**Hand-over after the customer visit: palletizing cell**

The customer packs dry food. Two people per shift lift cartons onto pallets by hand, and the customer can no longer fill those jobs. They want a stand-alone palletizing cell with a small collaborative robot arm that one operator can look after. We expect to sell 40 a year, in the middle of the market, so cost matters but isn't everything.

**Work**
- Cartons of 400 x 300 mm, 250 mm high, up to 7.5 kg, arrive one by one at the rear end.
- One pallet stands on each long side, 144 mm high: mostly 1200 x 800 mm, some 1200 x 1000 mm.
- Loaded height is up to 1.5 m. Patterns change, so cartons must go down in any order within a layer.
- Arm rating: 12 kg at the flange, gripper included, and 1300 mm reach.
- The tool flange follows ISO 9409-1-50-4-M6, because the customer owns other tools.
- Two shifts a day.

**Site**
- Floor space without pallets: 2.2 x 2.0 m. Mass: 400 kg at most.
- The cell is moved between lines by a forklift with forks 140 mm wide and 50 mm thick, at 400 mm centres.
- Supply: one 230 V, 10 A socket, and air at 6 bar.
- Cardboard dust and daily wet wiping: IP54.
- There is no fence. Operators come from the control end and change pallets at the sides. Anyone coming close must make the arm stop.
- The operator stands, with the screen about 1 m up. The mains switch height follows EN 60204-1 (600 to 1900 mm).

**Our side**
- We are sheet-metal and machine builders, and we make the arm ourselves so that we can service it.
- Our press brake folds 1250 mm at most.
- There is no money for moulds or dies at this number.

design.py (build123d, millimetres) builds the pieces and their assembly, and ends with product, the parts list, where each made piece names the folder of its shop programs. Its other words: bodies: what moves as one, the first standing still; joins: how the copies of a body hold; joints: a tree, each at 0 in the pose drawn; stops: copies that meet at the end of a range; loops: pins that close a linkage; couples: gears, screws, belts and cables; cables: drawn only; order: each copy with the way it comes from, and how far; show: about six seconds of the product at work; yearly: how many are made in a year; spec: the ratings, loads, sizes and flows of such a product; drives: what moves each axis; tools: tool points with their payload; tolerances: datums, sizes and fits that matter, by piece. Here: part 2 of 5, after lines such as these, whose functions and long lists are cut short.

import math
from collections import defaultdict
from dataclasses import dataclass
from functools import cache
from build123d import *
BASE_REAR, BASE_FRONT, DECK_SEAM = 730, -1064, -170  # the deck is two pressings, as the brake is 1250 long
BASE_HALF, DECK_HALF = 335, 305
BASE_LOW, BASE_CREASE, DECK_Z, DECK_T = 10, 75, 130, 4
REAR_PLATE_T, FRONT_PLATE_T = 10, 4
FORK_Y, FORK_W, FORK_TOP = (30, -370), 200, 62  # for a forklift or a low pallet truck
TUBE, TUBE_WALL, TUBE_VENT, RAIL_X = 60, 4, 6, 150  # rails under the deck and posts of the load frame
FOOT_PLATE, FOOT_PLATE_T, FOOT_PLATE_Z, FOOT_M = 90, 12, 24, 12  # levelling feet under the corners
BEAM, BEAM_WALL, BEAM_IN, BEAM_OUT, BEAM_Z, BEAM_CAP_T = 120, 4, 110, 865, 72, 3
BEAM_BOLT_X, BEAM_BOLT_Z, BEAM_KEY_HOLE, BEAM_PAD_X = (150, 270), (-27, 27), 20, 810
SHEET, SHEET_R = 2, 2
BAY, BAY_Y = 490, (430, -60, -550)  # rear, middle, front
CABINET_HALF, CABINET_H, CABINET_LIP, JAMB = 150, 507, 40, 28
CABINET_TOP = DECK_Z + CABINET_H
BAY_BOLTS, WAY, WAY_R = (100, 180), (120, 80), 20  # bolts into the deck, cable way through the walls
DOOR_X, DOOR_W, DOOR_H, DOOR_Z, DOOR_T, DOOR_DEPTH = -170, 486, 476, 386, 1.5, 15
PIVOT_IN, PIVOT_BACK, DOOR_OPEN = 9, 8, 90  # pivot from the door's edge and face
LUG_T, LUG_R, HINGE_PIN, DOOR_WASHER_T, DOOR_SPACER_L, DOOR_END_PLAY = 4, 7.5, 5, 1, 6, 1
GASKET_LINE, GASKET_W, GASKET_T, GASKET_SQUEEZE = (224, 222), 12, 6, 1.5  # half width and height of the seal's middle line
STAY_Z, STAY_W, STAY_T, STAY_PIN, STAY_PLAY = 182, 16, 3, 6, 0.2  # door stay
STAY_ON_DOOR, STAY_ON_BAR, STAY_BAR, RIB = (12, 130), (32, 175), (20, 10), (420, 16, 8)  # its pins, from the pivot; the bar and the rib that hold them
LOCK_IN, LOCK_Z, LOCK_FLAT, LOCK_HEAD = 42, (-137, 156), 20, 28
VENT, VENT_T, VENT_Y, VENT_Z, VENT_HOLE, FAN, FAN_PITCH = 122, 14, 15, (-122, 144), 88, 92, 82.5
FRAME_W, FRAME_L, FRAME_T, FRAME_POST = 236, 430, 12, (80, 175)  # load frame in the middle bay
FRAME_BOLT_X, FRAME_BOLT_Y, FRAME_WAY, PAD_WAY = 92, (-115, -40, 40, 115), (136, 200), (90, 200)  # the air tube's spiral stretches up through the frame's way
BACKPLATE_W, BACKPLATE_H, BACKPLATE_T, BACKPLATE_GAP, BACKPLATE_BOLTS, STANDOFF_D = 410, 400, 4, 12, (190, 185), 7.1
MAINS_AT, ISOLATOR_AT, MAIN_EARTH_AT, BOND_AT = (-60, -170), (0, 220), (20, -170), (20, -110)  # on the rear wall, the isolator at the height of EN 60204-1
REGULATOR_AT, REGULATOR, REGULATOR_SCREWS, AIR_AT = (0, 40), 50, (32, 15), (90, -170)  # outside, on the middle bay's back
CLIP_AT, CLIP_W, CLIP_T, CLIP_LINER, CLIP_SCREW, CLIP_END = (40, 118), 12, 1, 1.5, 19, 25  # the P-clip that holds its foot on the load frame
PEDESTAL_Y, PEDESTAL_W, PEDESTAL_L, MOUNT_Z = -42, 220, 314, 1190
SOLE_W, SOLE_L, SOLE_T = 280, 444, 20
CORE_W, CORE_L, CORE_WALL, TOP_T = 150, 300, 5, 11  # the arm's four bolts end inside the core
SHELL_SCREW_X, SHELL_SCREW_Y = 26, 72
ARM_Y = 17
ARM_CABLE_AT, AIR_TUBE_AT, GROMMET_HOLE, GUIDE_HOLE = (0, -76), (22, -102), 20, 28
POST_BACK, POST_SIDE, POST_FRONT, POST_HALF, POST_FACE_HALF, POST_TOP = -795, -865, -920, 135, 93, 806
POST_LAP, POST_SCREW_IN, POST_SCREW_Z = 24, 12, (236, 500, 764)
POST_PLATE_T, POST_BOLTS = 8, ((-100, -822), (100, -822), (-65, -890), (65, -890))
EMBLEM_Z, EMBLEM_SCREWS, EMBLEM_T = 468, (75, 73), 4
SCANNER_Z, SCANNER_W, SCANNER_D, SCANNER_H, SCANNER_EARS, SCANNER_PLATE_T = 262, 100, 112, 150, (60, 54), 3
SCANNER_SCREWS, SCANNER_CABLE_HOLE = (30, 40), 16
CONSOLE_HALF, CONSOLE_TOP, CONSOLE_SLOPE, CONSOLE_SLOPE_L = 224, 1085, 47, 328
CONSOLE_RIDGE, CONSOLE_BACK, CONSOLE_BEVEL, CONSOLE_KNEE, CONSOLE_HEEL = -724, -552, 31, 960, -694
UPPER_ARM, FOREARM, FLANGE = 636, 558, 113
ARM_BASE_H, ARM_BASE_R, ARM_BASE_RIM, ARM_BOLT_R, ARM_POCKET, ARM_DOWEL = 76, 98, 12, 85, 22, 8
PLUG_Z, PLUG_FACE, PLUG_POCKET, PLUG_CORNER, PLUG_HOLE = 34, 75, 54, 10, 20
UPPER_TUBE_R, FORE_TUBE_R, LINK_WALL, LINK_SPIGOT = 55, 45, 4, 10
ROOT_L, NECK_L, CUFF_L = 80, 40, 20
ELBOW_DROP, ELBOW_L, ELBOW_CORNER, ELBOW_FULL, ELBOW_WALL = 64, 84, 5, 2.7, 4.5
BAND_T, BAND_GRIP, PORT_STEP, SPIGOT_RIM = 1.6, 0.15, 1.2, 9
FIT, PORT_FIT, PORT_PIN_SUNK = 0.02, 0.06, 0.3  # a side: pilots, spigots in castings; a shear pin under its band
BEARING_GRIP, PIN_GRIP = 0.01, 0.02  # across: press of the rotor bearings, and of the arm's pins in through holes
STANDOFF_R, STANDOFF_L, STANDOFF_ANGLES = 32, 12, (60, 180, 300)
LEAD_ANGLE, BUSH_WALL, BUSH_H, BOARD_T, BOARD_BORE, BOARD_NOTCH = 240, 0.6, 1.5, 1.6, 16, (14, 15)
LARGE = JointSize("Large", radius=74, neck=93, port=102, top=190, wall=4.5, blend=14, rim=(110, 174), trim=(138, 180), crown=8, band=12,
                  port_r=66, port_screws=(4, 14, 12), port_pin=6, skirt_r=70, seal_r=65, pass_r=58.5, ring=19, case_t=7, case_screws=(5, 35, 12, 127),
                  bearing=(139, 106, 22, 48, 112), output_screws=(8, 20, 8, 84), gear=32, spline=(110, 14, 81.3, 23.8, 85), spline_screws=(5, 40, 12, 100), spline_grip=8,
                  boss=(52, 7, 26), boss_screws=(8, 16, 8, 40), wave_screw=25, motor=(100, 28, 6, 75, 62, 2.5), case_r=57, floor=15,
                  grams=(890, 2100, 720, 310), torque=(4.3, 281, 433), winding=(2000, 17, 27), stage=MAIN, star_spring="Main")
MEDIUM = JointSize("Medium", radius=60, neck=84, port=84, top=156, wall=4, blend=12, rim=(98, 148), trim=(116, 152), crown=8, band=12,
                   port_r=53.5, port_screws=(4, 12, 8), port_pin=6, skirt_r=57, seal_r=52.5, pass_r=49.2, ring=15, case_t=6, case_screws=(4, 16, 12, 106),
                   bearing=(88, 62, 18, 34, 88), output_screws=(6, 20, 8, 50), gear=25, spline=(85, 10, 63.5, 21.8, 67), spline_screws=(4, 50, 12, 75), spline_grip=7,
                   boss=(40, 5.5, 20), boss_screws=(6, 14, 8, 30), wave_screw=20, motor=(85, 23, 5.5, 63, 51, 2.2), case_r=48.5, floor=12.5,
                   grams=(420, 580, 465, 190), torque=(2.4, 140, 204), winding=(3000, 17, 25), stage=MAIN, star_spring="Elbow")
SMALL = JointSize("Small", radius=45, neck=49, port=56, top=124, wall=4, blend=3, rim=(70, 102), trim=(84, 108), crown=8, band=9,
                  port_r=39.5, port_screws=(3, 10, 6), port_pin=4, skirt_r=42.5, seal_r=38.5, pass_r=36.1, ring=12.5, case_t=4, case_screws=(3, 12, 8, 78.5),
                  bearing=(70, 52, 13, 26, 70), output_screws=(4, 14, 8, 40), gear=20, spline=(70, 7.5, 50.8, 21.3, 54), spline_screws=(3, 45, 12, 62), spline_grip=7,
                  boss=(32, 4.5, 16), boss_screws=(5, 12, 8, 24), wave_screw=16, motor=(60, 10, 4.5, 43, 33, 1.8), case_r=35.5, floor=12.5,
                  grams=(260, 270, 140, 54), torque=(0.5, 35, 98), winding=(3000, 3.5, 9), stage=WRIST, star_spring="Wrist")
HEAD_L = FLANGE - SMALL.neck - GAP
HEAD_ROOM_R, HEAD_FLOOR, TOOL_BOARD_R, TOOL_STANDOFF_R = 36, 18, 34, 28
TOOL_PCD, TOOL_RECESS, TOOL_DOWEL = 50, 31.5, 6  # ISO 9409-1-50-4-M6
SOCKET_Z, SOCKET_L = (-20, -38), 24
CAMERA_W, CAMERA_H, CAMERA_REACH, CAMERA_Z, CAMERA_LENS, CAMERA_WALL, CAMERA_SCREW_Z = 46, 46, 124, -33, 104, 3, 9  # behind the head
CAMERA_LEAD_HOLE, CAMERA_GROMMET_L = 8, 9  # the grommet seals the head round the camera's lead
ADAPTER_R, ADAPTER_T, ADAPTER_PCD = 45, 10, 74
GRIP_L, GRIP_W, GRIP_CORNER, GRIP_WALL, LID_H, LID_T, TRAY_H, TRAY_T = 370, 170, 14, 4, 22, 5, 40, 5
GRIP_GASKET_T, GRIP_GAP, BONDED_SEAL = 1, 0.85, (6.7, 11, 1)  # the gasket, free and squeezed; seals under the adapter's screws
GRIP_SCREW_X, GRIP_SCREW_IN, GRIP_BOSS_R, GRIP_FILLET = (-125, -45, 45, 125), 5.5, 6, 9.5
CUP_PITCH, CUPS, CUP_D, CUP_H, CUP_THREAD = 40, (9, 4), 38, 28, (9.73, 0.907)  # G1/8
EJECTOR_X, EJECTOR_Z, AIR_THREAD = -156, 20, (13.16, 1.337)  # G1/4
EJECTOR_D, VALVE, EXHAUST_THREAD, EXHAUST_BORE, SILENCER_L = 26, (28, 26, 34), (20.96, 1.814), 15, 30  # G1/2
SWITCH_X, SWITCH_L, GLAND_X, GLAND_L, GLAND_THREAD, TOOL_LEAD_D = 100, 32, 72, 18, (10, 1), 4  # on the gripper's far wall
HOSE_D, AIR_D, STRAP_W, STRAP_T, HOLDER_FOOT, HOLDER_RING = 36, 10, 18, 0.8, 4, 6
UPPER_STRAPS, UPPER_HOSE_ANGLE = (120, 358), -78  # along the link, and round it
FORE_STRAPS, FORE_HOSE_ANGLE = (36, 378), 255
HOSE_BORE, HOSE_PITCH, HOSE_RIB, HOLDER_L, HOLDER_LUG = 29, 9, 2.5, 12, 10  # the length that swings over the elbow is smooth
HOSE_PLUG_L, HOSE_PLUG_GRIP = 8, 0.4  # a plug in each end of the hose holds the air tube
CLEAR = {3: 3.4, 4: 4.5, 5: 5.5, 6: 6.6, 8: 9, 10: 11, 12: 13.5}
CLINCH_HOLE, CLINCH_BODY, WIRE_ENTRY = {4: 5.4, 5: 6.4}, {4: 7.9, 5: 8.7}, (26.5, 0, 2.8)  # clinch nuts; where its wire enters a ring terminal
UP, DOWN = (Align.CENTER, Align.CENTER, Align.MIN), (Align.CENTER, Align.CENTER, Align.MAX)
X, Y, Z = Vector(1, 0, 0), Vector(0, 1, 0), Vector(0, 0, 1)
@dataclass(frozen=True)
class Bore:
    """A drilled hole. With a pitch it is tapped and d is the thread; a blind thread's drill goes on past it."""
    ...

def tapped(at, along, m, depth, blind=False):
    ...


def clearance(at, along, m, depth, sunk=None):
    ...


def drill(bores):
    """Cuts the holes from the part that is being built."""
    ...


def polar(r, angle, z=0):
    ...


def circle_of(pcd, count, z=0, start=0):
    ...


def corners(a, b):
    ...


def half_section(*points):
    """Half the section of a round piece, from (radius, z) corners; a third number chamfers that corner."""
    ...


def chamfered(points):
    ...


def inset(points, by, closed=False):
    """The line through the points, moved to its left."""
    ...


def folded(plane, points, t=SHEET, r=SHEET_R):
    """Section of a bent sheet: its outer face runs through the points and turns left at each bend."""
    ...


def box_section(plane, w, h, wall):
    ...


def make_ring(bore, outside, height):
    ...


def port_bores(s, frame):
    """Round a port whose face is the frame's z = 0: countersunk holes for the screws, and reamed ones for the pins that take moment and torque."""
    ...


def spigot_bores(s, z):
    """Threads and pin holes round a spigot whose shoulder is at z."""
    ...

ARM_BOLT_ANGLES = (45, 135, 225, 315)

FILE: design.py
def make_link_end(s, length, tube_r, stock=0):
    """A spigot for a port at z = 0, a cone, and a spigot on which the link's tube is welded.

    The port's spigot and shoulder keep their stock until the link is welded; then both ends are finished and drilled in one fixture, so that the axes lie true."""
    spigot, inside, bore, rim = s.port_r - PORT_FIT, tube_r - LINK_WALL - 0.1, tube_r - 2 * LINK_WALL, s.port_r - SPIGOT_RIM
    outer = s.radius - PORT_STEP if s.radius > tube_r else tube_r
    cone = [(bore, length), (rim, length * (outer - LINK_WALL - rim) / (outer - LINK_WALL - bore))] if rim > bore else []
    with BuildPart() as end:
        revolve(half_section((rim, -s.band, 0.5), (spigot + stock, -s.band, 0.8 + stock), (spigot + stock, -stock), *[(outer, -stock)] * bool(stock), (outer, 0), (tube_r, length), (inside, length), (inside, length + LINK_SPIGOT, 1),
                             (min(bore, rim), length + LINK_SPIGOT, 0.5), *cone), Axis.Z)
        if not stock:
            drill(spigot_bores(s, 0))
    return end.part


UPPER_TUBE_L = UPPER_ARM - LARGE.port - ROOT_L - MEDIUM.port - NECK_L
FORE_TUBE_L = FOREARM - ELBOW_L - SMALL.port - CUFF_L


def make_link_tube(r, length):
    return make_ring(2 * (r - LINK_WALL), 2 * r, length)


@cache
def elbow_bend(wall=0):
    """The elbow's bend, from the port (z = 0 is its face) round to the forearm along +x: a loft through a fan of ellipses."""
    big, sections = MEDIUM.radius - PORT_STEP, []
    hub = Vector(big + ELBOW_CORNER, 0, FORE_TUBE_R + ELBOW_CORNER - ELBOW_DROP)
    for k in range(10):
        turn = math.radians(10 * k)
        out = Vector(-math.cos(turn), 0, -math.sin(turn))
        far = ((abs(out.X) / (2 * big + ELBOW_CORNER)) ** ELBOW_FULL + (abs(out.Z) / (2 * FORE_TUBE_R + ELBOW_CORNER)) ** ELBOW_FULL) ** (-1 / ELBOW_FULL)
        wide = big + (FORE_TUBE_R - big) * math.sin(turn) ** 4
        plane = Plane(hub + out * (far + ELBOW_CORNER) / 2, x_dir=out, z_dir=out.cross(Y))
        rim = [plane.from_local_coords((((far - ELBOW_CORNER) / 2 - wall) * math.cos(a * math.pi / 12), (wide - wall) * math.sin(a * math.pi / 12), 0)) for a in range(12, 36)]
        sections.append(Wire([Edge.make_spline(rim, periodic=True, parameters=list(range(25)))]))
    return Solid.make_loft(sections), hub


def elbow_frame():
    """On the shoulder where the forearm's tube starts, looking along it."""
    return Plane((ELBOW_L, 0, -ELBOW_DROP), x_dir=Z, z_dir=X).location


def make_elbow():
    s, (bend, hub), spigot = MEDIUM, elbow_bend(), FORE_TUBE_R - LINK_WALL - 0.1
    with BuildPart() as elbow:
        add(bend)
        add(elbow_bend(ELBOW_WALL)[0], mode=Mode.SUBTRACT)
        revolve(half_section((s.port_r, 0, 0.5), (s.band_r, 0), (s.band_r, -s.band), (s.radius - PORT_STEP + 0.2, -s.band), (s.radius - PORT_STEP + 0.2, hub.Z), (s.port_r, hub.Z)), Axis.Z)
        with Locations(elbow_frame()):
            Cylinder(FORE_TUBE_R + 0.2, ELBOW_L - hub.X, align=DOWN)
            Cylinder(spigot, LINK_SPIGOT, align=UP)
            with Locations((0, 0, LINK_SPIGOT)):
                Cylinder(spigot - ELBOW_WALL, ELBOW_L - hub.X + LINK_SPIGOT, align=DOWN, mode=Mode.SUBTRACT)
        drill(port_bores(s, Pos()))
    return elbow.part


# ================================================================ tool head and gripper
def tool_screw_places(z):
    return circle_of(TOOL_PCD, 4, z, 45)


def tool_head_bores():
    r, wall = SMALL.radius, SMALL.radius - HEAD_ROOM_R + 0.6
    return (port_bores(SMALL, Pos()) + [tapped(p, Z, 6, 12, True) for p in tool_screw_places(-HEAD_L)] + [Bore(Vector(TOOL_PCD / 2, 0, -HEAD_L), Z, TOOL_DOWEL, 7, blind=True, ream=True)]
            + [tapped(polar(TOOL_STANDOFF_R, a, HEAD_FLOOR - HEAD_L), -Z, 3, 5.5, True) for a in STANDOFF_ANGLES]
            + [Bore(Vector(r, 0, z), -X, 8, wall, pitch=1) for z in SOCKET_Z]
            + [tapped((0, r, CAMERA_Z + k * CAMERA_SCREW_Z), -Y, 4, wall) for k in (-1, 1)] + [Bore(Vector(0, r, CAMERA_Z), -Y, CAMERA_LEAD_HOLE, wall)])


def make_tool_head():
    """z = 0 is the face of its port; the tool flange, ISO 9409-1-50-4-M6, is at the bottom."""
    s = SMALL
    with BuildPart() as head:
        revolve(half_section((s.port_r, 0, 0.5), (s.band_r, 0), (s.band_r, -s.band), (s.radius, -s.band), (s.radius, -HEAD_L, 1), (TOOL_RECESS / 2, -HEAD_L, 0.5), (TOOL_RECESS / 2, 6 - HEAD_L),
                             (0, 6 - HEAD_L), (0, HEAD_FLOOR - HEAD_L), (HEAD_ROOM_R, HEAD_FLOOR - HEAD_L), (HEAD_ROOM_R, -s.band - 1), (s.port_r, -s.band - 1)), Axis.Z)
        drill(tool_head_bores())
    return head.part


def make_tool_board():
    with BuildPart() as board:
        with BuildSketch():
            Circle(TOOL_BOARD_R)
            with Locations((TOOL_STANDOFF_R - 2, 0)):  # room for the sockets' leads
                Rectangle(TOOL_BOARD_R, 2 * TOOL_BOARD_R, align=(Align.MIN, Align.CENTER), mode=Mode.SUBTRACT)
            with Locations((0, TOOL_BOARD_R)):  # and for the camera's
                RectangleRounded(8, 12, 2, mode=Mode.SUBTRACT)
            with Locations(*[polar(TOOL_STANDOFF_R, a) for a in STANDOFF_ANGLES]):
                Circle(1.6, mode=Mode.SUBTRACT)
        extrude(amount=BOARD_T)
    return board.part


def camera_screw_places(z):
    return [Vector(k * 10, CAMERA_LENS, z) for k in (-1, 1)]


def make_camera_housing():
    """Open below, with a saddle for the tool head; z = 0 is its middle."""
    start, t = SMALL.radius - 10, CAMERA_WALL
    with BuildPart() as housing:
        with BuildSketch(Plane.XY.offset(-CAMERA_H / 2)) as plan:
            with Locations((0, (start + CAMERA_REACH) / 2)):
                Rectangle(CAMERA_W, CAMERA_REACH - start)
            fillet(plan.vertices().group_by(Axis.Y)[-1], 10)
        extrude(amount=CAMERA_H)
        chamfer(housing.faces().sort_by(Axis.Z)[-1].edges(), 2)
        with BuildSketch(Plane.XY.offset(-CAMERA_H / 2)):
            with Locations((0, (SMALL.radius + CAMERA_REACH) / 2)):
                RectangleRounded(CAMERA_W - 2 * t, CAMERA_REACH - SMALL.radius - 2 * t, 7)
        extrude(amount=CAMERA_H - t, mode=Mode.SUBTRACT)
        Cylinder(SMALL.radius, 2 * CAMERA_H, mode=Mode.SUBTRACT)
        drill([clearance((0, CAMERA_REACH, k * CAMERA_SCREW_Z), -Y, 4, CAMERA_REACH) for k in (-1, 1)] + [Bore(Vector(0, SMALL.radius + t, 0), -Y, CAMERA_LEAD_HOLE, 2 * t)]
              + [clearance(p, -Z, 3, t) for p in camera_screw_places(CAMERA_H / 2)])
    return housing.part


def camera_threads():
    return [tapped(p, -Z, 3, 6) for p in camera_screw_places(0)]


def make_camera():
    with BuildPart() as camera:
        with Locations((0, CAMERA_LENS, 0)):
            Box(29, 29, 24, align=DOWN)
            Cylinder(12, CAMERA_H - CAMERA_WALL, align=DOWN)
        drill(camera_threads())
    return camera.part


def adapter_bores():
    return ([clearance(p, Z, 6, ADAPTER_T, 0.2) for p in tool_screw_places(-ADAPTER_T)] + [Bore(Vector(TOOL_PCD / 2, 0, 0), -Z, TOOL_DOWEL + 0.02, ADAPTER_T, ream=True)]
            + [tapped(p, Z, 6, ADAPTER_T) for p in circle_of(ADAPTER_PCD, 4, -ADAPTER_T)])


def make_adapter():
    pilot = TOOL_RECESS / 2 - FIT
    with BuildPart() as adapter:
        revolve(half_section((10, -ADAPTER_T, 0.5), (ADAPTER_R, -ADAPTER_T, 0.5), (ADAPTER_R, 0, 0.5), (pilot, 0), (pilot, 4, 0.5), (10, 4, 0.5)), Axis.Z)
        drill(adapter_bores())
    return adapter.part


def grip_screw_places(z):
    return [Vector(x, k * (GRIP_W / 2 - GRIP_SCREW_IN), z) for x in GRIP_SCREW_X for k in (-1, 1)]


def cup_places(z):
    return [Vector((i - (CUPS[0] - 1) / 2) * CUP_PITCH, (j - (CUPS[1] - 1) / 2) * CUP_PITCH, z) for i in range(CUPS[0]) for j in range(CUPS[1])]


def grip_outline():
    with BuildSketch() as outline:
        RectangleRounded(GRIP_L, GRIP_W, GRIP_CORNER)
    return outline.sketch


def grip_chamber():
    """The vacuum chamber, with a boss at each screw."""
    with BuildSketch() as chamber:
        RectangleRounded(GRIP_L - 2 * GRIP_WALL, GRIP_W - 2 * GRIP_WALL, GRIP_CORNER - GRIP_WALL)
        with Locations(*grip_screw_places(0)):
            Circle(GRIP_BOSS_R, mode=Mode.SUBTRACT)
        fillet([v for v in chamber.vertices() if abs(abs(v.Y) - GRIP_W / 2 + GRIP_WALL) < 0.01 and min(abs(v.X - x) for x in GRIP_SCREW_X) < GRIP_BOSS_R], GRIP_FILLET)
    return chamber.sketch


def lid_bores():
    return [clearance(p, -Z, 4, LID_H, 0.1) for p in grip_screw_places(LID_H)] + [clearance(p, -Z, 6, LID_T) for p in circle_of(ADAPTER_PCD, 4, LID_H)]


def make_gripper_lid():
    with BuildPart() as lid:
        extrude(grip_outline(), LID_H)
        extrude(grip_chamber(), LID_H - LID_T, mode=Mode.SUBTRACT)
        drill(lid_bores())
    return lid.part


def tray_wall_bores():
    far = lambda x: Vector(x, GRIP_W / 2, EJECTOR_Z)
    return [Bore(Vector(EJECTOR_X, -GRIP_W / 2, EJECTOR_Z), Y, 13.5, GRIP_WALL + 1), Bore(far(EJECTOR_X), -Y, 21.25, GRIP_WALL + 1),
            Bore(far(SWITCH_X), -Y, CUP_THREAD[0], GRIP_WALL, CUP_THREAD[1]), Bore(far(GLAND_X), -Y, GLAND_THREAD[0], GRIP_WALL, GLAND_THREAD[1])]


def tray_bores():
    return [tapped(p, -Z, 4, 10, True) for p in grip_screw_places(TRAY_H)] + [Bore(p, Z, CUP_THREAD[0], TRAY_T, CUP_THREAD[1]) for p in cup_places(0)]


def make_gripper_tray():
    with BuildPart() as tray:
        extrude(grip_outline(), TRAY_H)
        extrude(grip_chamber().moved(Pos(0, 0, TRAY_T)), TRAY_H, mode=Mode.SUBTRACT)
        drill(tray_bores() + tray_wall_bores())
    return tray.part


def make_gripper_gasket():
    with BuildPart() as gasket:
        extrude(grip_outline(), GRIP_GASKET_T)
        extrude(grip_chamber(), GRIP_GASKET_T, mode=Mode.SUBTRACT)
        drill([clearance(p, Z, 4, GRIP_GASKET_T) for p in grip_screw_places(0)])
    return gasket.part


def make_suction_cup():
    r = CUP_D / 2
    outside = [(6, -4), (6, -6), (r - 3, -11), (r - 3, -13), (9, -18), (r, -CUP_H)]
    with BuildPart() as cup:
        revolve(half_section((2, TRAY_T), (CUP_THREAD[0] / 2, TRAY_T), (CUP_THREAD[0] / 2, 0), (7, 0), (7, -4), *outside, *[(x - 2, z) for x, z in outside[:0:-1]], (2, -6)), Axis.Z)
    return cup.part


EJECTOR_L = GRIP_W - 2 * GRIP_WALL - VALVE[2]


def make_vacuum_valve():
    """Two valves in one block, drawn without power: the way along z to the ejector is open, and the blow-off port into the chamber is shut."""
    w, h, length = VALVE
    with BuildPart() as valve:
        Box(w, h, length, align=UP)
        chamfer(valve.edges().filter_by(Axis.Z), 1.5)
        Cylinder(AIR_THREAD[0] / 2, length + 8, align=UP)
        with Locations(*[Location((0, h / 2, length * k / 4), (-90, 0, 0)) for k in (1, 3)]):  # the two coils
            Cylinder(8, 20, align=UP)
        drill([Bore(Vector(0, 0, 0), Z, AIR_THREAD[0], 10), Bore(Vector(0, 0, 0), Z, 6, length + 8), Bore(Vector(w / 2, 0, length / 2), -X, 5, 8)])
    return valve.part

def make_ejector():
    """Air comes in at z = 0 and leaves at the far end; the windows, each with a non-return flap, draw from the chamber."""
    with BuildPart() as ejector:
        Cylinder(EJECTOR_D / 2 - 2, EJECTOR_L, align=UP)
        with Locations((0, 0, 7), (0, 0, EJECTOR_L - 7)):
            Cylinder(EJECTOR_D / 2, 14)
        Hole(3)
        with Locations((0, 0, EJECTOR_L / 4)):  # the diffuser
            Cone(3, EXHAUST_BORE / 2, 0.75 * EJECTOR_L - 10, align=UP, mode=Mode.SUBTRACT)
        with Locations(*[Location((0, 0, EJECTOR_L * k / 4), (0, 90, 0)) for k in (1, 2, 3)]):
            Cylinder(2.5, EJECTOR_D, mode=Mode.SUBTRACT)
        drill([Bore(Vector(0, 0, 0), Z, AIR_THREAD[0], 10), Bore(Vector(0, 0, EJECTOR_L), -Z, EXHAUST_THREAD[0], 10)])
    return ejector.part


def make_air_elbow():
    """Push-in elbow; its thread points to -z and its tube leaves along +x."""
    with BuildPart() as elbow:
        Cylinder(AIR_THREAD[0] / 2, 12, align=DOWN)
        with BuildSketch():
            RegularPolygon(8.5, 6, major_radius=False)
        extrude(amount=5)
        Cylinder(8, 16, align=UP)
        with Locations(Location((-10, 0, 16), (0, 90, 0))):
            Cylinder(10, 48, align=UP)
        drill([Bore(Vector(0, 0, -12), Z, 7, 28), Bore(Vector(38, 0, 16), -X, AIR_D, 42)])
    return elbow.part


def make_silencer():
    """Open at its end, so that it builds no back pressure and dust passes."""
    with BuildPart() as silencer:
        Cylinder(EXHAUST_THREAD[0] / 2, 12, align=DOWN)
        with BuildSketch():
            RegularPolygon(13.5, 6, major_radius=False)
        extrude(amount=6)
        Cylinder(13, SILENCER_L, align=UP)
        Hole(EXHAUST_BORE / 2)
    return silencer.part


def make_vacuum_switch():
    """Its thread points to -z, and its lead leaves the other end."""
    with BuildPart() as switch:
        Cylinder(CUP_THREAD[0] / 2, 6, align=DOWN)
        with BuildSketch():
            RegularPolygon(8.5, 6, major_radius=False)
        extrude(amount=6)
        Cylinder(8, SWITCH_L, align=UP)
        drill([Bore(Vector(0, 0, -6), Z, 3, 10)])
    return switch.part


def make_socket(thread, head, height, stem, bore=None):
    """A round panel fitting: its thread points to -z."""
    with BuildPart() as socket:
        Cylinder(thread / 2, stem, align=DOWN)
        with BuildSketch():
            RegularPolygon(head / 2, 6, major_radius=False)
        extrude(amount=height / 3)
        Cylinder(0.45 * head, height, align=UP)
        Hole(bore / 2 if bore else 0.3 * thread)
    return socket.part


def make_arm_plug():
    """The arm's cable connector; its thread points to -z."""
    with BuildPart() as plug:
        revolve(half_section((6.5, -9), (PLUG_HOLE / 2, -9), (PLUG_HOLE / 2, 0), (16, 0), (16, 12, 1.5), (13, 12), (11, 24), (6.5, 24)), Axis.Z)
    return plug.part


def hose_offset(r):
    return r + HOLDER_FOOT + 2 + HOSE_D / 2


def hose_run(r, angle, start, end):
    return [(polar(hose_offset(r), angle, z), Z) for z in (start, end)]


# The hose's way beside each link, as places and directions; z runs along the link
UPPER_HOSE = [((-85, -9, -245), (0.9, -0.1, 0.7)), ((-44, -43, -203), (0.4, -0.7, 0.9)), ((-38, -98, -127), (0.15, -0.3, 1)), ((-6, -96, -6), (0.22, 0.1, 1)),
              *hose_run(UPPER_TUBE_R, UPPER_HOSE_ANGLE, UPPER_STRAPS[0], UPPER_STRAPS[1] + 2 * HOLDER_L), ((-58, -88, 476), (-1, 0.05, 0.3))]
FORE_HOSE = hose_run(FORE_TUBE_R, FORE_HOSE_ANGLE, 0, FORE_STRAPS[1] + STRAP_W)


def hose_way(stations):
    return Edge.make_spline([Vector(p) for p, _ in stations], [Vector(way).normalized() for _, way in stations])


def make_hose(stations):
    """Corrugated conduit."""
    way = hose_way(stations)
    ribs = round(way.length / HOSE_PITCH)
    across = [Plane(way @ u, x_dir=Y.cross(way % u), z_dir=way % u) for u in (k / (3 * ribs + 1) for k in range(3 * ribs + 2))]
    with BuildPart() as hose:
        add(Solid.make_loft([Wire.make_circle(HOSE_D / 2 - HOSE_RIB * (k % 3 == 2), plane) for k, plane in enumerate(across)], ruled=True))
        bore = [across[0].offset(-1), across[0].offset(HOSE_PLUG_L), *across[6:-3:3], across[-1].offset(1)]  # the plug straightens the mouth
        add(Solid.make_loft([Wire.make_circle(HOSE_BORE / 2, plane) for plane in bore], ruled=True), mode=Mode.SUBTRACT)
    return hose.part


def holder_screw_place(r, side):
    return Vector(hose_offset(r) + HOSE_D / 2 + HOLDER_RING + 4.5, side * HOLDER_LUG / 2, STRAP_W / 2 + 1 + HOLDER_L / 2)


def make_hose_holder(r):
    """A foot that the strap draws onto the link, and a slit ring that a screw draws onto the hose; z runs along the link."""
    with BuildPart() as holder:
        with Locations((r - 3, 0, -STRAP_W / 2 - 1)):
            Box(HOLDER_FOOT + 3, 20, STRAP_W + HOLDER_L + 2, align=(Align.MIN, Align.CENTER, Align.MIN))
        with Locations((hose_offset(r), 0, STRAP_W / 2 + 1)):
            Cylinder(HOSE_D / 2 + HOLDER_RING, HOLDER_L, align=UP)
            Box(HOSE_D / 2 + HOLDER_RING + 9.5, HOLDER_LUG, HOLDER_L, align=(Align.MIN, Align.CENTER, Align.MIN))
            Box(HOSE_D, 2, HOLDER_L, align=(Align.MIN, Align.CENTER, Align.MIN), mode=Mode.SUBTRACT)
            Hole(HOSE_D / 2 - 0.25)
        Cylinder(r, 100, mode=Mode.SUBTRACT)
        drill([clearance(holder_screw_place(r, 1), -Y, 4, HOLDER_LUG)])
    return holder.part


def make_strap(r):
    """Worm-drive band, round the link and over the holder's foot."""
    corner = Vector(r + HOLDER_FOOT, 10)
    touch = polar(r, math.degrees(math.atan2(corner.Y, corner.X) + math.acos(r / corner.length)))
    with BuildSketch() as girth:
        Circle(r)
        Polygon((touch.X, -touch.Y), (corner.X, -corner.Y), (corner.X, corner.Y), (touch.X, touch.Y), align=None)
    with BuildPart() as strap:
        with BuildSketch():
            offset(girth.sketch, STRAP_T)
            with Locations(Rot(0, 0, 55) * Pos(r + 4.5, 0)):
                Rectangle(8, 18)
            add(girth.sketch, mode=Mode.SUBTRACT)
        extrude(amount=STRAP_W / 2, both=True)
    return strap.part


# ================================================================ base: a weldment of two decks, end plates, fork channels and rails
DECK_LINE = [(BASE_HALF, BASE_LOW), (BASE_HALF, BASE_CREASE), (DECK_HALF, DECK_Z), (-DECK_HALF, DECK_Z), (-BASE_HALF, BASE_CREASE), (-BASE_HALF, BASE_LOW)]
DECK_REAR, DECK_FRONT, DECK_UNDER = BASE_REAR - REAR_PLATE_T, BASE_FRONT + FRONT_PLATE_T, DECK_Z - DECK_T
FRAME_POST_L = CABINET_H - 2 * (SHEET + FRAME_T)
FRAME_BOLTS = [(k * FRAME_BOLT_X, y) for k in (-1, 1) for y in FRAME_BOLT_Y]


def deck_nut_places(y0, y1):
    places = [(x, y + bay) for bay in BAY_Y[::2] for x, y in corners(*BAY_BOLTS)] + list(POST_BOLTS)
    return [Vector(x, y, DECK_UNDER) for x, y in places if y0 < y < y1]


def make_deck(y0, y1):
    with BuildPart() as deck:
        extrude(folded(Plane.XZ.offset(-y0), DECK_LINE, DECK_T, DECK_T + 1), y1 - y0, dir=Y)
        with BuildSketch(Plane.YZ):  # fork pockets
            with Locations(*[(y, 0) for y in FORK_Y]):
                RectangleRounded(FORK_W, 2 * FORK_TOP, DECK_T + 1)
        extrude(amount=BASE_HALF + 1, both=True, mode=Mode.SUBTRACT)
        drill([clearance(p, Z, 8, DECK_T) for p in deck_nut_places(y0, y1)] + [clearance((x, y + PEDESTAL_Y, DECK_Z), -Z, 12, DECK_T) for x, y in FRAME_BOLTS if y0 < y + PEDESTAL_Y < y1])
    return deck.part


def rear_plate_bores():
    return [tapped((k * x, 0, BEAM_Z + z), Y, 10, REAR_PLATE_T) for k in (-1, 1) for x in BEAM_BOLT_X for z in BEAM_BOLT_Z]


def make_base_end(t, bores=()):
    with BuildPart() as plate:
        with BuildSketch(Plane.XZ) as outline:
            Polygon(*DECK_LINE, align=None)
            fillet([v for v in outline.vertices() if v.Y > BASE_LOW + 1], 2 * DECK_T + 1)
        extrude(amount=t, dir=Y)
        if bores:
            drill(bores)
    return plate.part


def make_fork_channel():
    half, top = FORK_W / 2 + DECK_T, FORK_TOP + DECK_T
    with BuildPart() as channel:
        extrude(folded(Plane.YZ, [(half, BASE_LOW), (half, top), (-half, top), (-half, BASE_LOW)], DECK_T, DECK_T + 1), BASE_HALF - DECK_T, both=True)
    return channel.part


def tube_vent_bores():
    """Lets the hot air out of a tube that is welded shut."""
    return [Bore(Vector(0, TUBE / 2, TUBE), -Y, TUBE_VENT, TUBE_WALL)]


def make_tube(w, h, wall, length, bores=()):
    with BuildPart() as tube:
        extrude(box_section(Plane.XY, w, h, wall), length)
        if bores:
            drill(bores)
    return tube.part


def frame_bores(tap):
    return [(tapped if tap else clearance)((x, y, FRAME_T), -Z, 12, FRAME_T) for x, y in FRAME_BOLTS]


def clip_bores():
    return [tapped((CLIP_AT[0], CLIP_AT[1] + CLIP_SCREW, FRAME_T), -Z, 5, FRAME_T)]


def make_frame_plate(tap=False):
    """Top and bottom of the load frame; tapped, it is the pad under the deck."""
    with BuildPart() as plate:
        with BuildSketch():
            RectangleRounded(2 * RAIL_X - TUBE if tap else FRAME_W, FRAME_L, 8)
            RectangleRounded(*(PAD_WAY if tap else FRAME_WAY), 20, mode=Mode.SUBTRACT)
        extrude(amount=FRAME_T)
        drill(frame_bores(tap) + ([] if tap else clip_bores()))
    return plate.part


def foot_plate_bores():
    return [tapped((0, 0, FOOT_PLATE_T), -Z, FOOT_M, FOOT_PLATE_T)]


def make_foot_plate():
    with BuildPart() as plate:
        Box(FOOT_PLATE, FOOT_PLATE, FOOT_PLATE_T, align=UP)
        drill(foot_plate_bores())
    return plate.part


def make_levelling_foot():
    """Its hexagon lies lower than the skirt's edge, where a flat spanner reaches it."""
    with BuildPart() as foot:
        revolve(half_section((0, 0), (35, 0), (35, 3, 1), (FOOT_M / 2, 3), (FOOT_M / 2, 70, 1), (0, 70)), Axis.Z)
        with BuildSketch():
            RegularPolygon(8.5, 6, major_radius=False)
        extrude(amount=BASE_LOW)
    return foot.part


BEAM_L = BEAM_OUT - BEAM_IN - 2 * BEAM_CAP_T


def beam_bores():
    """The beam runs along z from its inner end; -y faces the base."""
    places = [(z, x - BEAM_IN - BEAM_CAP_T) for x in BEAM_BOLT_X for z in BEAM_BOLT_Z]
    return ([clearance((x, -BEAM / 2, z), Y, 10, BEAM_WALL + 1) for x, z in places] + [Bore(Vector(x, BEAM / 2, z), -Y, BEAM_KEY_HOLE, BEAM_WALL + 1) for x, z in places])


def make_beam():
    with BuildPart() as beam:
        extrude(box_section(Plane.XY, BEAM, BEAM, BEAM_WALL), BEAM_L)
        drill(beam_bores())
    return beam.part


def make_beam_pad():
    with BuildPart() as pad:
        Cone(16.8, 20, BEAM_Z - BEAM / 2, align=DOWN)
    return pad.part


def make_beam_cap():
    with BuildPart() as cap:
        with BuildSketch():
            RectangleRounded(BEAM, BEAM, 2 * BEAM_WALL)
        extrude(amount=BEAM_CAP_T)
    return cap.part


# ================================================================ cabinet: three bays; each has its origin in the middle of its floor
BACKPLATE_X = CABINET_HALF - SHEET - BACKPLATE_GAP - BACKPLATE_T  # the face that carries the electrics


def regulator_screws():
    """Places on the filter regulator's bracket, and the way out."""
    return [(Vector(CABINET_HALF + SHEET, REGULATOR_AT[0] + u, CABINET_H / 2 + REGULATOR_AT[1] + v), X) for u, v in corners(*REGULATOR_SCREWS)]


def make_bay(middle):
    """Floor, back and roof in one pressing, with lips for the door."""
    w, h = CABINET_HALF, CABINET_H
    with BuildPart() as bay:
        extrude(folded(Plane.XZ, [(-w, CABINET_LIP), (-w, 0), (w, 0), (w, h), (-w, h), (-w, h - CABINET_LIP)]), BAY / 2, both=True)
        if middle:
            shift = PEDESTAL_Y - BAY_Y[1]
            drill([clearance((x, y + shift, 0), Z, 12, h) for x, y in FRAME_BOLTS])
            with BuildSketch(Plane.XY.offset(h)), Locations((0, shift)):
                RectangleRounded(*FRAME_WAY, 20)
            extrude(amount=-SHEET, mode=Mode.SUBTRACT)
            drill(clinch_bores(regulator_screws()) + [Bore(Vector(w, AIR_AT[0], h / 2 + AIR_AT[1]), -X, 20.5, SHEET)])
        else:
            drill([clearance((x, y, 0), Z, 8, SHEET) for x, y in corners(*BAY_BOLTS)])
            drill([Bore(Vector(w, y, h / 2 + z), -X, STANDOFF_D, SHEET) for y, z in corners(*BACKPLATE_BOLTS)])  # for press-in standoffs
    return bay.part


def make_bay_wall(rear):
    """Closes a bay, with a flange for the door; its outer face is y = 0, and z = 0 is its middle."""
    w, h = CABINET_HALF, CABINET_H / 2
    with BuildPart() as wall:
        extrude(folded(Plane.XY, [(w - SHEET, 0), (-w, 0), (-w, -JAMB)]), h - CABINET_LIP, both=True)
        with BuildSketch(Plane.XZ):
            RectangleRounded(2 * (w - SHEET), 2 * (h - SHEET), SHEET_R)
            with Locations((-w, h - CABINET_LIP - 1), (-w, CABINET_LIP + 1 - h)):  # bend reliefs
                Rectangle(14, 2, mode=Mode.SUBTRACT)
            with Locations((-w, 0)):
                Rectangle(8, 2 * (h - CABINET_LIP), mode=Mode.SUBTRACT)
        extrude(amount=SHEET)
        with BuildSketch(Plane.XZ.offset(-1)):
            with Locations((-w, h - CABINET_LIP - 1), (-w, CABINET_LIP + 1 - h)):
                Rectangle(14, 2)
        extrude(amount=JAMB + 2, mode=Mode.SUBTRACT)
        with BuildSketch(Plane.XZ):
            if rear:
                with Locations(MAINS_AT):
                    Circle(10.25)
                with Locations(ISOLATOR_AT):
                    Circle(11.15)
            else:
                RectangleRounded(*WAY, WAY_R)
        extrude(amount=SHEET, mode=Mode.SUBTRACT)
    return wall.part


def door_bores():
    return [Bore(Vector(PIVOT_BACK, PIVOT_IN - DOOR_W / 2, k * DOOR_H / 2), -Z * k, HINGE_PIN + 0.2, DOOR_T + 1) for k in (-1, 1)]


def make_door(vents):
    """A pan; x = 0 is its outer face. It hangs on pivots at its front edge and locks at the rear edge."""
    w, h, d, corner = DOOR_W / 2, DOOR_H / 2, DOOR_DEPTH, 2 * DOOR_T + 0.5
    with BuildPart() as door:
        extrude(folded(Plane.XY, [(d, w), (0, w), (0, -w), (d, -w)], DOOR_T, DOOR_T), h - corner, both=True)
        extrude(folded(Plane.XZ, [(d, h), (0, h), (0, -h), (d, -h)], DOOR_T, DOOR_T), w - corner, both=True)
        with BuildSketch(Plane.YZ):
            with Locations(*[(w - LOCK_IN, z) for z in LOCK_Z]):
                Rectangle(LOCK_FLAT + 0.3, LOCK_FLAT + 0.3)
            if vents:
                with Locations(*[(VENT_Y, z) for z in VENT_Z]):
                    Circle(VENT_HOLE / 2)
                    with Locations(*corners(FAN_PITCH / 2, FAN_PITCH / 2)):
                        Circle(CLEAR[4] / 2)
        extrude(amount=DOOR_T, mode=Mode.SUBTRACT)
        drill(door_bores())
    return door.part


def make_door_gasket():
    """Soft EPDM sponge, ASTM D1056 2A1: 0.15 N on each mm of the rim at most, as squeezed."""
    w, h = GASKET_LINE
    with BuildPart() as gasket:
        with BuildSketch():
            RectangleRounded(2 * w + GASKET_W, 2 * h + GASKET_W, 14)
            RectangleRounded(2 * w - GASKET_W, 2 * h - GASKET_W, 4, mode=Mode.SUBTRACT)
        extrude(amount=GASKET_T)
    return gasket.part


SEAL_RIM_H = -CABINET_HALF - DOOR_X - DOOR_T - GASKET_T + GASKET_SQUEEZE


def make_seal_rim():
    """Half of the rim round a door's opening, whose edge sinks into the gasket."""
    w, h = [half + SHEET / 2 for half in GASKET_LINE]
    with BuildPart() as rim:
        extrude(folded(Plane.XY, [(w, 0), (w, h), (-w, h), (-w, 0)], SHEET, 4), SEAL_RIM_H, dir=Z)
    return rim.part


# Lug, rib and bar have their origins on the door's pivot
def lug_bores():
    return [Bore(Z * LUG_T, -Z, HINGE_PIN, LUG_T)]


def make_hinge_lug():
    with BuildPart() as lug:
        with BuildSketch():
            Circle(LUG_R)
            Rectangle(-CABINET_HALF - DOOR_X - PIVOT_BACK, 2 * LUG_R, align=(Align.MIN, Align.CENTER))
        extrude(amount=LUG_T)
        drill(lug_bores())
    return lug.part


def rib_bores():
    return [Bore(Vector(*STAY_ON_DOOR), -Z, STAY_PIN, RIB[2])]


def make_door_rib():
    """Stiffens the door's lower edge and carries the stay."""
    with BuildPart() as rib:
        with BuildSketch():
            with Locations((DOOR_T - PIVOT_BACK, DOOR_W / 2 - PIVOT_IN)):
                Rectangle(RIB[1], RIB[0], align=(Align.MIN, Align.CENTER))
            with Locations(STAY_ON_DOOR):
                Circle(STAY_W / 2)
        extrude(amount=-RIB[2])
        drill(rib_bores())
    return rib.part


def stay_bar_bores():
    return [Bore(Vector(*STAY_ON_BAR), -Z, STAY_PIN, STAY_BAR[1], ream=True)]


def make_stay_bar():
    with BuildPart() as bar:
        with Locations((STAY_ON_BAR[0], DOOR_W / 2 - PIVOT_IN)):
            Box(STAY_BAR[0], BAY - 2 * SHEET, STAY_BAR[1], align=DOWN)
        drill(stay_bar_bores())
    return bar.part


def stay_span(angle):
    """From the door's pin to the bar's, with the door so far open."""
    return Vector(*STAY_ON_BAR) - Vector(*STAY_ON_DOOR).rotate(Axis.Z, angle)


def make_door_stay():
    """Lies on the bar; the far end of its slot stops the open door."""
    near, far = stay_span(0).length - 3, stay_span(DOOR_OPEN).length - STAY_PLAY
    with BuildPart() as stay:
        with BuildSketch():
            SlotCenterPoint((far / 2, 0), (far, 0), STAY_W)
            SlotCenterPoint(((near + far) / 2, 0), (far, 0), STAY_PIN + 2 * STAY_PLAY, mode=Mode.SUBTRACT)
            Circle(STAY_PIN / 2 + STAY_PLAY, mode=Mode.SUBTRACT)
        extrude(amount=STAY_T)
    return stay.part


def make_edge_trim():
    """Lines the cable way through two walls."""
    with BuildPart() as trim:
        with BuildSketch():
            RectangleRounded(WAY[0] + 12, WAY[1] + 12, WAY_R + 6)
            RectangleRounded(WAY[0] - 4, WAY[1] - 4, WAY_R - 2, mode=Mode.SUBTRACT)
        extrude(amount=SHEET + 1.5, both=True)
        with BuildSketch():
            Rectangle(2 * WAY[0], 2 * WAY[1])
            RectangleRounded(*WAY, WAY_R, mode=Mode.SUBTRACT)
        extrude(amount=SHEET, both=True, mode=Mode.SUBTRACT)
    return trim.part


LOCK_GRIP = -CABINET_HALF - DOOR_X + SHEET  # from the door's face to the back of the jamb


def make_lock_barrel():
    """Quarter-turn lock: the door's face is z = 0, and the barrel points to -z."""
    with BuildPart() as barrel:
        with BuildSketch():
            RectangleRounded(LOCK_HEAD, LOCK_HEAD + 6, 4)
        extrude(amount=4)
        Box(LOCK_FLAT, LOCK_FLAT, DOOR_T, align=DOWN)
        Cylinder(LOCK_FLAT / 2, LOCK_GRIP - 0.2, align=DOWN)
        Hole(6.05)
        with Locations((0, 0, -4)):
            Cylinder(8.55, 10, align=UP, mode=Mode.SUBTRACT)
    return barrel.part


def make_lock_spindle():
    with BuildPart() as spindle:
        revolve(half_section((0, -LOCK_GRIP), (6, -LOCK_GRIP), (6, -3.95), (8.5, -3.95), (8.5, -2), (0, -2)), Axis.Z)
        with Locations((0, 0, -2)):
            Box(8, 8, 6, align=UP)  # square for the key
        with Locations((0, 0, -LOCK_GRIP)):
            Box(8, 8, 2.8, align=DOWN)
        drill([tapped((0, 0, -LOCK_GRIP - 2.8), Z, 5, 10)])
    return spindle.part


def make_lock_cam():
    """Its dished nose is a ramp that draws the door onto the gasket."""
    top, drop = -LOCK_GRIP, 2 * GASKET_SQUEEZE
    nose = [(-9, top - drop), (-2, top), (2, top), (9, top - drop)]
    with BuildPart() as cam:
        with BuildSketch(Plane.YZ.offset(9)):
            Polygon(*[(y, z - 3) for y, z in nose], *nose[::-1], align=None)
        extrude(amount=18)
        with Locations((0, 0, top)):
            Box(18, 18, 3, align=DOWN)
        with BuildSketch(Plane.XY.offset(top)), Locations((9, 0)):
            SlotCenterToCenter(18, 17.6)
        extrude(amount=-10, mode=Mode.INTERSECT)
        with Locations((0, 0, top)):
            Box(8.1, 8.1, 3, align=DOWN, mode=Mode.SUBTRACT)
    return cam.part


def vent_threads():
    return [tapped((x, y, 0), Z, 4, 9) for x, y in corners(FAN_PITCH / 2, FAN_PITCH / 2)]


def make_vent():
    """Louvred filter grille; it lies on the door at z = 0."""
    with BuildPart() as vent:
        with BuildSketch():
            RectangleRounded(VENT, VENT, 7)
        extrude(amount=VENT_T)
        chamfer(vent.faces().sort_by(Axis.Z)[-1].edges(), 2)
        Cylinder(VENT_HOLE / 2, VENT_T - 3, align=UP, mode=Mode.SUBTRACT)
        with Locations((0, 0, VENT_T)), GridLocations(51, 10, 2, 10):
            Box(47, 5, 3.5, align=DOWN, mode=Mode.SUBTRACT)
        drill(vent_threads())
    return vent.part


def make_fan():
    with BuildPart() as fan:
        with BuildSketch():
            RectangleRounded(FAN, FAN, 5)
            Circle(VENT_HOLE / 2, mode=Mode.SUBTRACT)
        extrude(amount=25)
        Cylinder(17, 24, align=UP)
        Box(FAN - 2, 4, 3, align=UP)
        Box(4, FAN - 2, 3, align=UP)
        with PolarLocations(28, 7), Locations((0, 0, 14)):
            Box(27, 22, 1.2, rotation=(40, 0, 0))
        drill([clearance((x, y, 0), Z, 4, 25) for x, y in corners(FAN_PITCH / 2, FAN_PITCH / 2)])
    return fan.part


# Units on the two backplates: across, up, width, height, depth, terminals
REAR_UNITS = {"Arm controller": (0, 85, 300, 170, 110, 8), "Drive supply": (0, -90, 280, 127, 84, 6)}
RAIL_UNITS = {"Terminals": (-145, 42, 60, 46, 7), "Breaker": (-104, 36, 85, 70, 2), "Contactor": (-62, 45, 80, 85, 4), "Second contactor": (-15, 45, 80, 85, 4),
              "Safety relay": (27, 35, 99, 110, 4), "Control supply": (82, 60, 125, 110, 5), "Network switch": (140, 30, 110, 75, 1)}  # across, width, height, depth, terminals
RAIL_L, RAIL_UP, RAIL_SCREW, EAR = 370, 90, 175, 14


def ear_places(width, height):
    return [(k * (width + EAR) / 2, j * (height / 2 - 12)) for k, j in ((-1, -1), (-1, 1), (1, -1), (1, 1))]


def backplate_bores(rear):
    places = [(u + x, v + y) for u, v, w, h, *_ in REAR_UNITS.values() for x, y in ear_places(w, h)] if rear else [(k * RAIL_SCREW, RAIL_UP) for k in (-1, 1)]
    return [tapped((x, y, 0), -Z, 4, BACKPLATE_T) for x, y in places]


def make_backplate(rear):
    with BuildPart() as plate:
        with BuildSketch():
            RectangleRounded(BACKPLATE_W, BACKPLATE_H, 6)
        extrude(amount=-BACKPLATE_T)
        drill(backplate_bores(rear) + [clearance((x, y, 0), -Z, 5, BACKPLATE_T) for x, y in corners(*BACKPLATE_BOLTS)])
    return plate.part


def add_terminals(width, y, z, count):
    with Locations((0, y, z)), GridLocations(width / (count + 0.5), 1, count, 1):
        Box(min(18, 0.6 * width / count), 10, 6, align=DOWN, mode=Mode.SUBTRACT)


def make_unit(width, height, depth, terminals):
    with BuildPart() as unit:
        Box(width, height, depth, align=UP)
        chamfer(unit.faces().sort_by(Axis.Z)[-1].edges(), 2)
        Box(width + 2 * EAR, height, 2, align=UP)
        add_terminals(width, 14 - height / 2, depth, terminals)
        drill([clearance((x, y, 0), Z, 4, 2) for x, y in ear_places(width, height)])
    return unit.part


RAIL_LINE = [(17.5, 7.5), (12.5, 7.5), (12.5, 1), (-12.5, 1), (-12.5, 7.5), (-17.5, 7.5), (-17.5, 6.5), (-13.5, 6.5), (-13.5, 0), (13.5, 0), (13.5, 6.5), (17.5, 6.5)]  # EN 60715, 35 x 7.5


def make_din_rail():
    with BuildPart() as rail:
        with BuildSketch(Plane.YZ):
            Polygon(*RAIL_LINE, align=None)
        extrude(amount=RAIL_L / 2, both=True)
        drill([clearance((k * RAIL_SCREW, 0, 0), Z, 4, 1) for k in (-1, 1)])
    return rail.part


def make_rail_unit(width, height, depth, terminals):
    with BuildPart() as unit:
        with Locations((0, 0, 4)):
            Box(width, height, depth - 4, align=UP)
        chamfer(unit.faces().sort_by(Axis.Z)[-1].edges().filter_by(Axis.X), 4)
        Box(width, 33.8, 7.5, align=UP, mode=Mode.SUBTRACT)  # its claws grip the rail's lips
        with Locations((0, 0, 6.5)):
            Box(width, 35, 1, align=UP, mode=Mode.SUBTRACT)
        for k in (-1, 1):
            add_terminals(width, k * (height / 2 - 12), depth, terminals)
    return unit.part


def make_filter_regulator():
    """On its bracket, which lies on z = 0; y is up. The air passes along x."""
    middle = SHEET + REGULATOR / 2
    with BuildPart() as regulator:
        with BuildSketch():
            RectangleRounded(2 * REGULATOR_SCREWS[0] + 14, REGULATOR, 4)
        extrude(amount=SHEET)
        with Locations((0, 0, middle)):
            Box(REGULATOR, REGULATOR, REGULATOR)
            Cylinder(20, middle + 12, align=UP)  # gauge
            with Locations(Rot(90, 0, 0)):
                Cylinder(20, 100, align=UP)  # bowl
                Cylinder(5, 115, align=UP)  # drain
                Cylinder(15, 60, align=DOWN)  # knob
        drill([clearance((u, v, 0), Z, 4, SHEET) for u, v in corners(*REGULATOR_SCREWS)] + [Bore(Vector(-REGULATOR / 2, 0, middle), X, AIR_D, REGULATOR)])
    return regulator.part


CLIP_R = AIR_D / 2 + CLIP_LINER + CLIP_T


def make_tube_clip():
    """P-clip, drawn shut; it lies on z = 0, the tube runs along x and the screw is at +y."""
    with BuildPart() as clip:
        with BuildSketch(Plane.YZ):
            Rectangle(CLIP_END, 2 * CLIP_T, align=(Align.MIN, Align.MIN))
            with Locations((0, CLIP_R)):
                Circle(CLIP_R)
                Circle(AIR_D / 2, mode=Mode.SUBTRACT)
        extrude(amount=CLIP_W / 2, both=True)
        drill([clearance((0, CLIP_SCREW, 0), Z, 5, 2 * CLIP_T)])
    return clip.part


def make_isolator():
    """The panel's face is z = 0."""
    with BuildPart() as switch:
        Box(48, 48, 5, align=UP)
        Cylinder(17, 12, align=UP)
        Box(10, 44, 28, align=UP)
        Cylinder(11, 14, align=DOWN)
    return switch.part


def make_isolator_block():
    with BuildPart() as block:
        with Locations((0, 0, -SHEET)):
            Box(46, 46, 55, align=DOWN)
            Cylinder(11, 13, align=DOWN, mode=Mode.SUBTRACT)
    return block.part


# ================================================================ pedestal
SOLE_TOP = CABINET_TOP + SOLE_T
ARM_ON_TOP = Vector(0, ARM_Y - PEDESTAL_Y)
SHELL_H = MOUNT_Z - SOLE_TOP


def sole_bores():
    return [tapped((x, y, 0), Z, 12, SOLE_T) for x, y in FRAME_BOLTS]


def make_sole():
    with BuildPart() as sole:
        with BuildSketch():
            RectangleRounded(SOLE_W, SOLE_L, 10)
            RectangleRounded(*FRAME_WAY, 20, mode=Mode.SUBTRACT)
        extrude(amount=SOLE_T)
        drill(sole_bores())
    return sole.part


def shell_screws():
    """Place on the outside of the +x half shell, below its top edge, and the way out."""
    z = -TOP_T / 2
    return ([(Vector(PEDESTAL_W / 2, k * SHELL_SCREW_Y, z), X) for k in (-1, 1)] + [(Vector(SHELL_SCREW_X, k * PEDESTAL_L / 2, z), Y * k) for k in (-1, 1)])


def top_plate_bores():
    rim = [((p - way * SHEET).rotate(Axis.Z, a), way.rotate(Axis.Z, a)) for p, way in shell_screws() for a in (0, 180)]
    return ([tapped(p, -way, 5, 10, True) for p, way in rim] + [tapped(ARM_ON_TOP + polar(ARM_BOLT_R, a), -Z, 10, TOP_T) for a in ARM_BOLT_ANGLES]
            + [Bore(ARM_ON_TOP + polar(ARM_BOLT_R, a), -Z, ARM_DOWEL - PIN_GRIP, TOP_T, ream=True) for a in (0, 180)])


def make_top_plate(stock=0):
    """With stock it is the blank; its face and its holes are cut once the pedestal is welded."""
    with BuildPart() as plate:
        with BuildSketch(Plane.XY.offset(stock)):
            RectangleRounded(PEDESTAL_W - 2 * SHEET, PEDESTAL_L - 2 * SHEET, 4)
            for at, d in ((ARM_CABLE_AT, GROMMET_HOLE), (AIR_TUBE_AT, GUIDE_HOLE)):
                with Locations(at):
                    Circle(d / 2, mode=Mode.SUBTRACT)
        extrude(amount=-TOP_T - stock)
        if not stock:
            drill(top_plate_bores())
    return plate.part


def make_tube_guide():
    """The air tube runs in and out over its bell mouth."""
    bore, r = AIR_D / 2 + 1.5, GUIDE_HOLE / 2
    with BuildPart() as guide:
        with BuildSketch(Plane.XZ) as section:
            Polygon(*chamfered([(bore, -TOP_T, 1.5), (r, -TOP_T, 0.5), (r, 0), (r + 4, 0), (r + 4, 3), (bore, 3)]), align=None)
            fillet(section.vertices().group_by(Axis.Y)[-1].sort_by(Axis.X)[0], 11)
        revolve(axis=Axis.Z)
    return guide.part


def shell_bores():
    return [clearance(p, -way, 5, SHEET) for p, way in shell_screws()]


def make_pedestal_shell():
    w, l = PEDESTAL_W / 2, PEDESTAL_L / 2
    with BuildPart() as shell:
        extrude(folded(Plane.XY, [(0.5, -l), (w, -l), (w, l), (0.5, l)], SHEET, 4), SHELL_H - 0.5, dir=-Z)
        drill(shell_bores())
    return shell.part


# ================================================================ post, scanner and console
POST_H = POST_TOP - DECK_Z
POST_LINE = [(-POST_HALF, POST_SIDE), (-POST_FACE_HALF, POST_FRONT), (POST_FACE_HALF, POST_FRONT), (POST_HALF, POST_SIDE)]
POST_SLANT = Vector(POST_FACE_HALF - POST_HALF, POST_FRONT - POST_SIDE).normalized()


def post_screws():
    """Places on the cover's slanted faces, and the way out."""
    p, out = Vector(POST_HALF, POST_SIDE) + POST_SLANT * POST_SCREW_IN, Z.cross(POST_SLANT)
    return [(Vector(k * p.X, p.Y, z - DECK_Z), Vector(k * out.X, out.Y)) for k in (-1, 1) for z in POST_SCREW_Z]


def clinch_bores(screws):
    """Holes for the nuts, in the sheet that lies under the one on which the screws bear."""
    return [Bore(p - out * SHEET, -out, CLINCH_HOLE[4], SHEET) for p, out in screws]

def post_inner_line():
    """Back, sides and the two laps under the cover."""
    lap = Vector(*inset(POST_LINE, SHEET)[-1])
    knee = lap + POST_SLANT * ((POST_HALF - lap.X) / POST_SLANT.X)
    tip = lap + POST_SLANT * POST_LAP
    return [(tip.X, tip.Y), (knee.X, knee.Y), (POST_HALF, POST_BACK), (-POST_HALF, POST_BACK), (-knee.X, knee.Y), (-tip.X, tip.Y)]


def make_post():
    with BuildPart() as post:
        extrude(folded(Plane.XY, post_inner_line()), POST_H, dir=Z)
        with BuildSketch(Plane.XZ.offset(-POST_BACK)), Locations((0, CABINET_H / 2)):
            RectangleRounded(*WAY, WAY_R)
        extrude(amount=SHEET, mode=Mode.SUBTRACT)
        drill(clinch_bores(post_screws()))
    return post.part


def post_cover_bores():
    return [Bore(Vector(x, POST_FRONT, SCANNER_Z - DECK_Z + z), Y, CLINCH_HOLE[5], SHEET) for x, z in corners(*SCANNER_EARS)]


def make_post_cover():
    with BuildPart() as cover:
        extrude(folded(Plane.XY.offset(0.5), POST_LINE), POST_H - 1, dir=Z)
        drill(post_cover_bores() + [clearance(p, -out, 4, SHEET) for p, out in post_screws()] + [Bore(Vector(0, POST_FRONT, SCANNER_Z - DECK_Z + SCANNER_SCREWS[1]), Y, SCANNER_CABLE_HOLE, SHEET)]
              + [clearance((x, POST_FRONT, EMBLEM_Z - DECK_Z + z), Y, 4, SHEET) for x, z in corners(*EMBLEM_SCREWS)])
    return cover.part


def post_plate_bores(top):
    return [(tapped if top else clearance)((x, y, POST_PLATE_T), -Z, 8, POST_PLATE_T) for x, y in POST_BOLTS]


def make_post_plate(top):
    line = inset(post_inner_line(), SHEET)
    with BuildPart() as plate:
        with BuildSketch() as outline:
            Polygon(*line, (-POST_FACE_HALF + 10, POST_FRONT + 8), (POST_FACE_HALF - 10, POST_FRONT + 8), align=None)
            fillet(outline.vertices(), 4)
            with Locations((0, (POST_BACK + POST_FRONT) / 2)):
                RectangleRounded(80, 60, 15, mode=Mode.SUBTRACT)
        extrude(amount=POST_PLATE_T)
        drill(post_plate_bores(top))
    return plate.part


def emblem_bores():
    return [tapped((x, y, 0), Z, 4, EMBLEM_T) for x, y in corners(*EMBLEM_SCREWS)]


def make_emblem_backing():
    with BuildPart() as backing:
        with BuildSketch():
            RectangleRounded(2 * EMBLEM_SCREWS[0] + 18, 2 * EMBLEM_SCREWS[1] + 18, 5)
        extrude(amount=EMBLEM_T)
        drill(emblem_bores())
    return backing.part


def scanner_screw_places():
    return [Vector(k * SCANNER_SCREWS[0], SCANNER_SCREWS[1], 0) for k in (-1, 1)]


def scanner_plate_bores():
    return [Bore(p, Z, CLEAR[4], SCANNER_PLATE_T, sink=9.2) for p in scanner_screw_places()]


def make_scanner_plate():
    x, y = SCANNER_EARS
    with BuildPart() as plate:
        with BuildSketch():
            RectangleRounded(SCANNER_W + 4, 2 * y + 22, 5)
            with Locations((0, y), (0, -y)):
                SlotCenterToCenter(2 * x, 24)
            with Locations(*corners(x, y)):
                Circle(CLEAR[5] / 2, mode=Mode.SUBTRACT)
            with Locations((0, SCANNER_SCREWS[1])):
                Circle(SCANNER_CABLE_HOLE / 2, mode=Mode.SUBTRACT)
        extrude(amount=SCANNER_PLATE_T)
        drill(scanner_plate_bores())
    return plate.part


SCANNER_NOSE = SCANNER_D - SCANNER_W / 2  # the scanner's back is z = 0, y is up; this is the axis of its mirror
SCANNER_LEVELS = (-SCANNER_H / 2, -54, 20, 66)  # foot, window, head, top


def scanner_plan(y):
    with BuildSketch(Plane.XZ.offset(-y)) as plan:
        Rectangle(SCANNER_W, SCANNER_NOSE, align=(Align.CENTER, Align.MIN))
        with Locations((0, SCANNER_NOSE)):
            Circle(SCANNER_W / 2)
        fillet(plan.vertices().group_by(Axis.Y)[0], 5)
    return plan.sketch


def scanner_face():
    return Plane((0, SCANNER_LEVELS[3], SCANNER_NOSE + 10), x_dir=X, z_dir=(0, 1, 0.75))


def scanner_threads():
    return [tapped(p, Z, 4, 9) for p in scanner_screw_places()]


def make_scanner_head():
    with BuildPart() as head:
        extrude(scanner_plan(SCANNER_LEVELS[2]), SCANNER_LEVELS[3] - SCANNER_LEVELS[2], dir=Y)
        split(bisect_by=scanner_face(), keep=Keep.BOTTOM)
        fillet([e for e in head.edges() if e.bounding_box().max.Y > SCANNER_LEVELS[2] + 1 and e.bounding_box().min.Y > SCANNER_LEVELS[2] + 1], 4)
        drill(scanner_threads())
    return head.part


def make_scanner_display():
    with BuildPart() as display:
        with BuildSketch(scanner_face()), Locations((0, -5)):
            Ellipse(40, 38)
            Rectangle(90, 45, align=(Align.CENTER, Align.MIN), mode=Mode.SUBTRACT)
        extrude(amount=0.8)
        with BuildSketch(scanner_face().offset(0.8)), Locations((0, -22)):  # the readout's window
            RectangleRounded(28, 16, 2)
        extrude(amount=-0.4, mode=Mode.SUBTRACT)
        with BuildSketch(scanner_face().offset(0.8)), Locations((0, -20)), GridLocations(46, 12, 2, 2):  # keys
            Circle(3.5)
        extrude(amount=0.8)
    return display.part


def make_scanner_window():
    low, high, r = SCANNER_LEVELS[1], SCANNER_LEVELS[2], SCANNER_W / 2
    with BuildPart() as window:
        with Locations(Location((0, low, SCANNER_NOSE), (-90, 0, 0))):
            Cylinder(r - 1, 12, align=UP)
            Cone(r - 17, r - 4, high - low, align=UP)
        with Locations((0, low, 0)):
            Box(SCANNER_W - 4, high - low, 38, align=(Align.CENTER, Align.MIN, Align.MIN))
    return window.part


def make_scanner_foot():
    with BuildPart() as foot:
        extrude(scanner_plan(SCANNER_LEVELS[0]), SCANNER_LEVELS[1] - SCANNER_LEVELS[0], dir=Y)
        fillet(foot.faces().sort_by(Axis.Y)[0].edges(), 4)
    return foot.part


def make_scanner_socket():
    """The capped service socket under the scanner."""
    with BuildPart() as socket:
        with Locations(Location((0, SCANNER_LEVELS[0], SCANNER_NOSE - 8), (90, 0, 0))):
            Cylinder(7.5, 34, align=UP)
            Cylinder(9.5, 6, align=UP)
    return socket.part


SLOPE = Vector(0, -math.cos(math.radians(CONSOLE_SLOPE)), -math.sin(math.radians(CONSOLE_SLOPE)))
CONSOLE_LIP = Vector(0, CONSOLE_RIDGE, CONSOLE_TOP) + SLOPE * CONSOLE_SLOPE_L
CONSOLE_LINE = [(CONSOLE_BACK, CONSOLE_TOP - CONSOLE_BEVEL), (CONSOLE_BACK - CONSOLE_BEVEL, CONSOLE_TOP), (CONSOLE_RIDGE, CONSOLE_TOP), (CONSOLE_LIP.Y, CONSOLE_LIP.Z),
                (CONSOLE_LIP.Y, POST_TOP), (CONSOLE_HEEL, POST_TOP), (CONSOLE_BACK, CONSOLE_KNEE)]
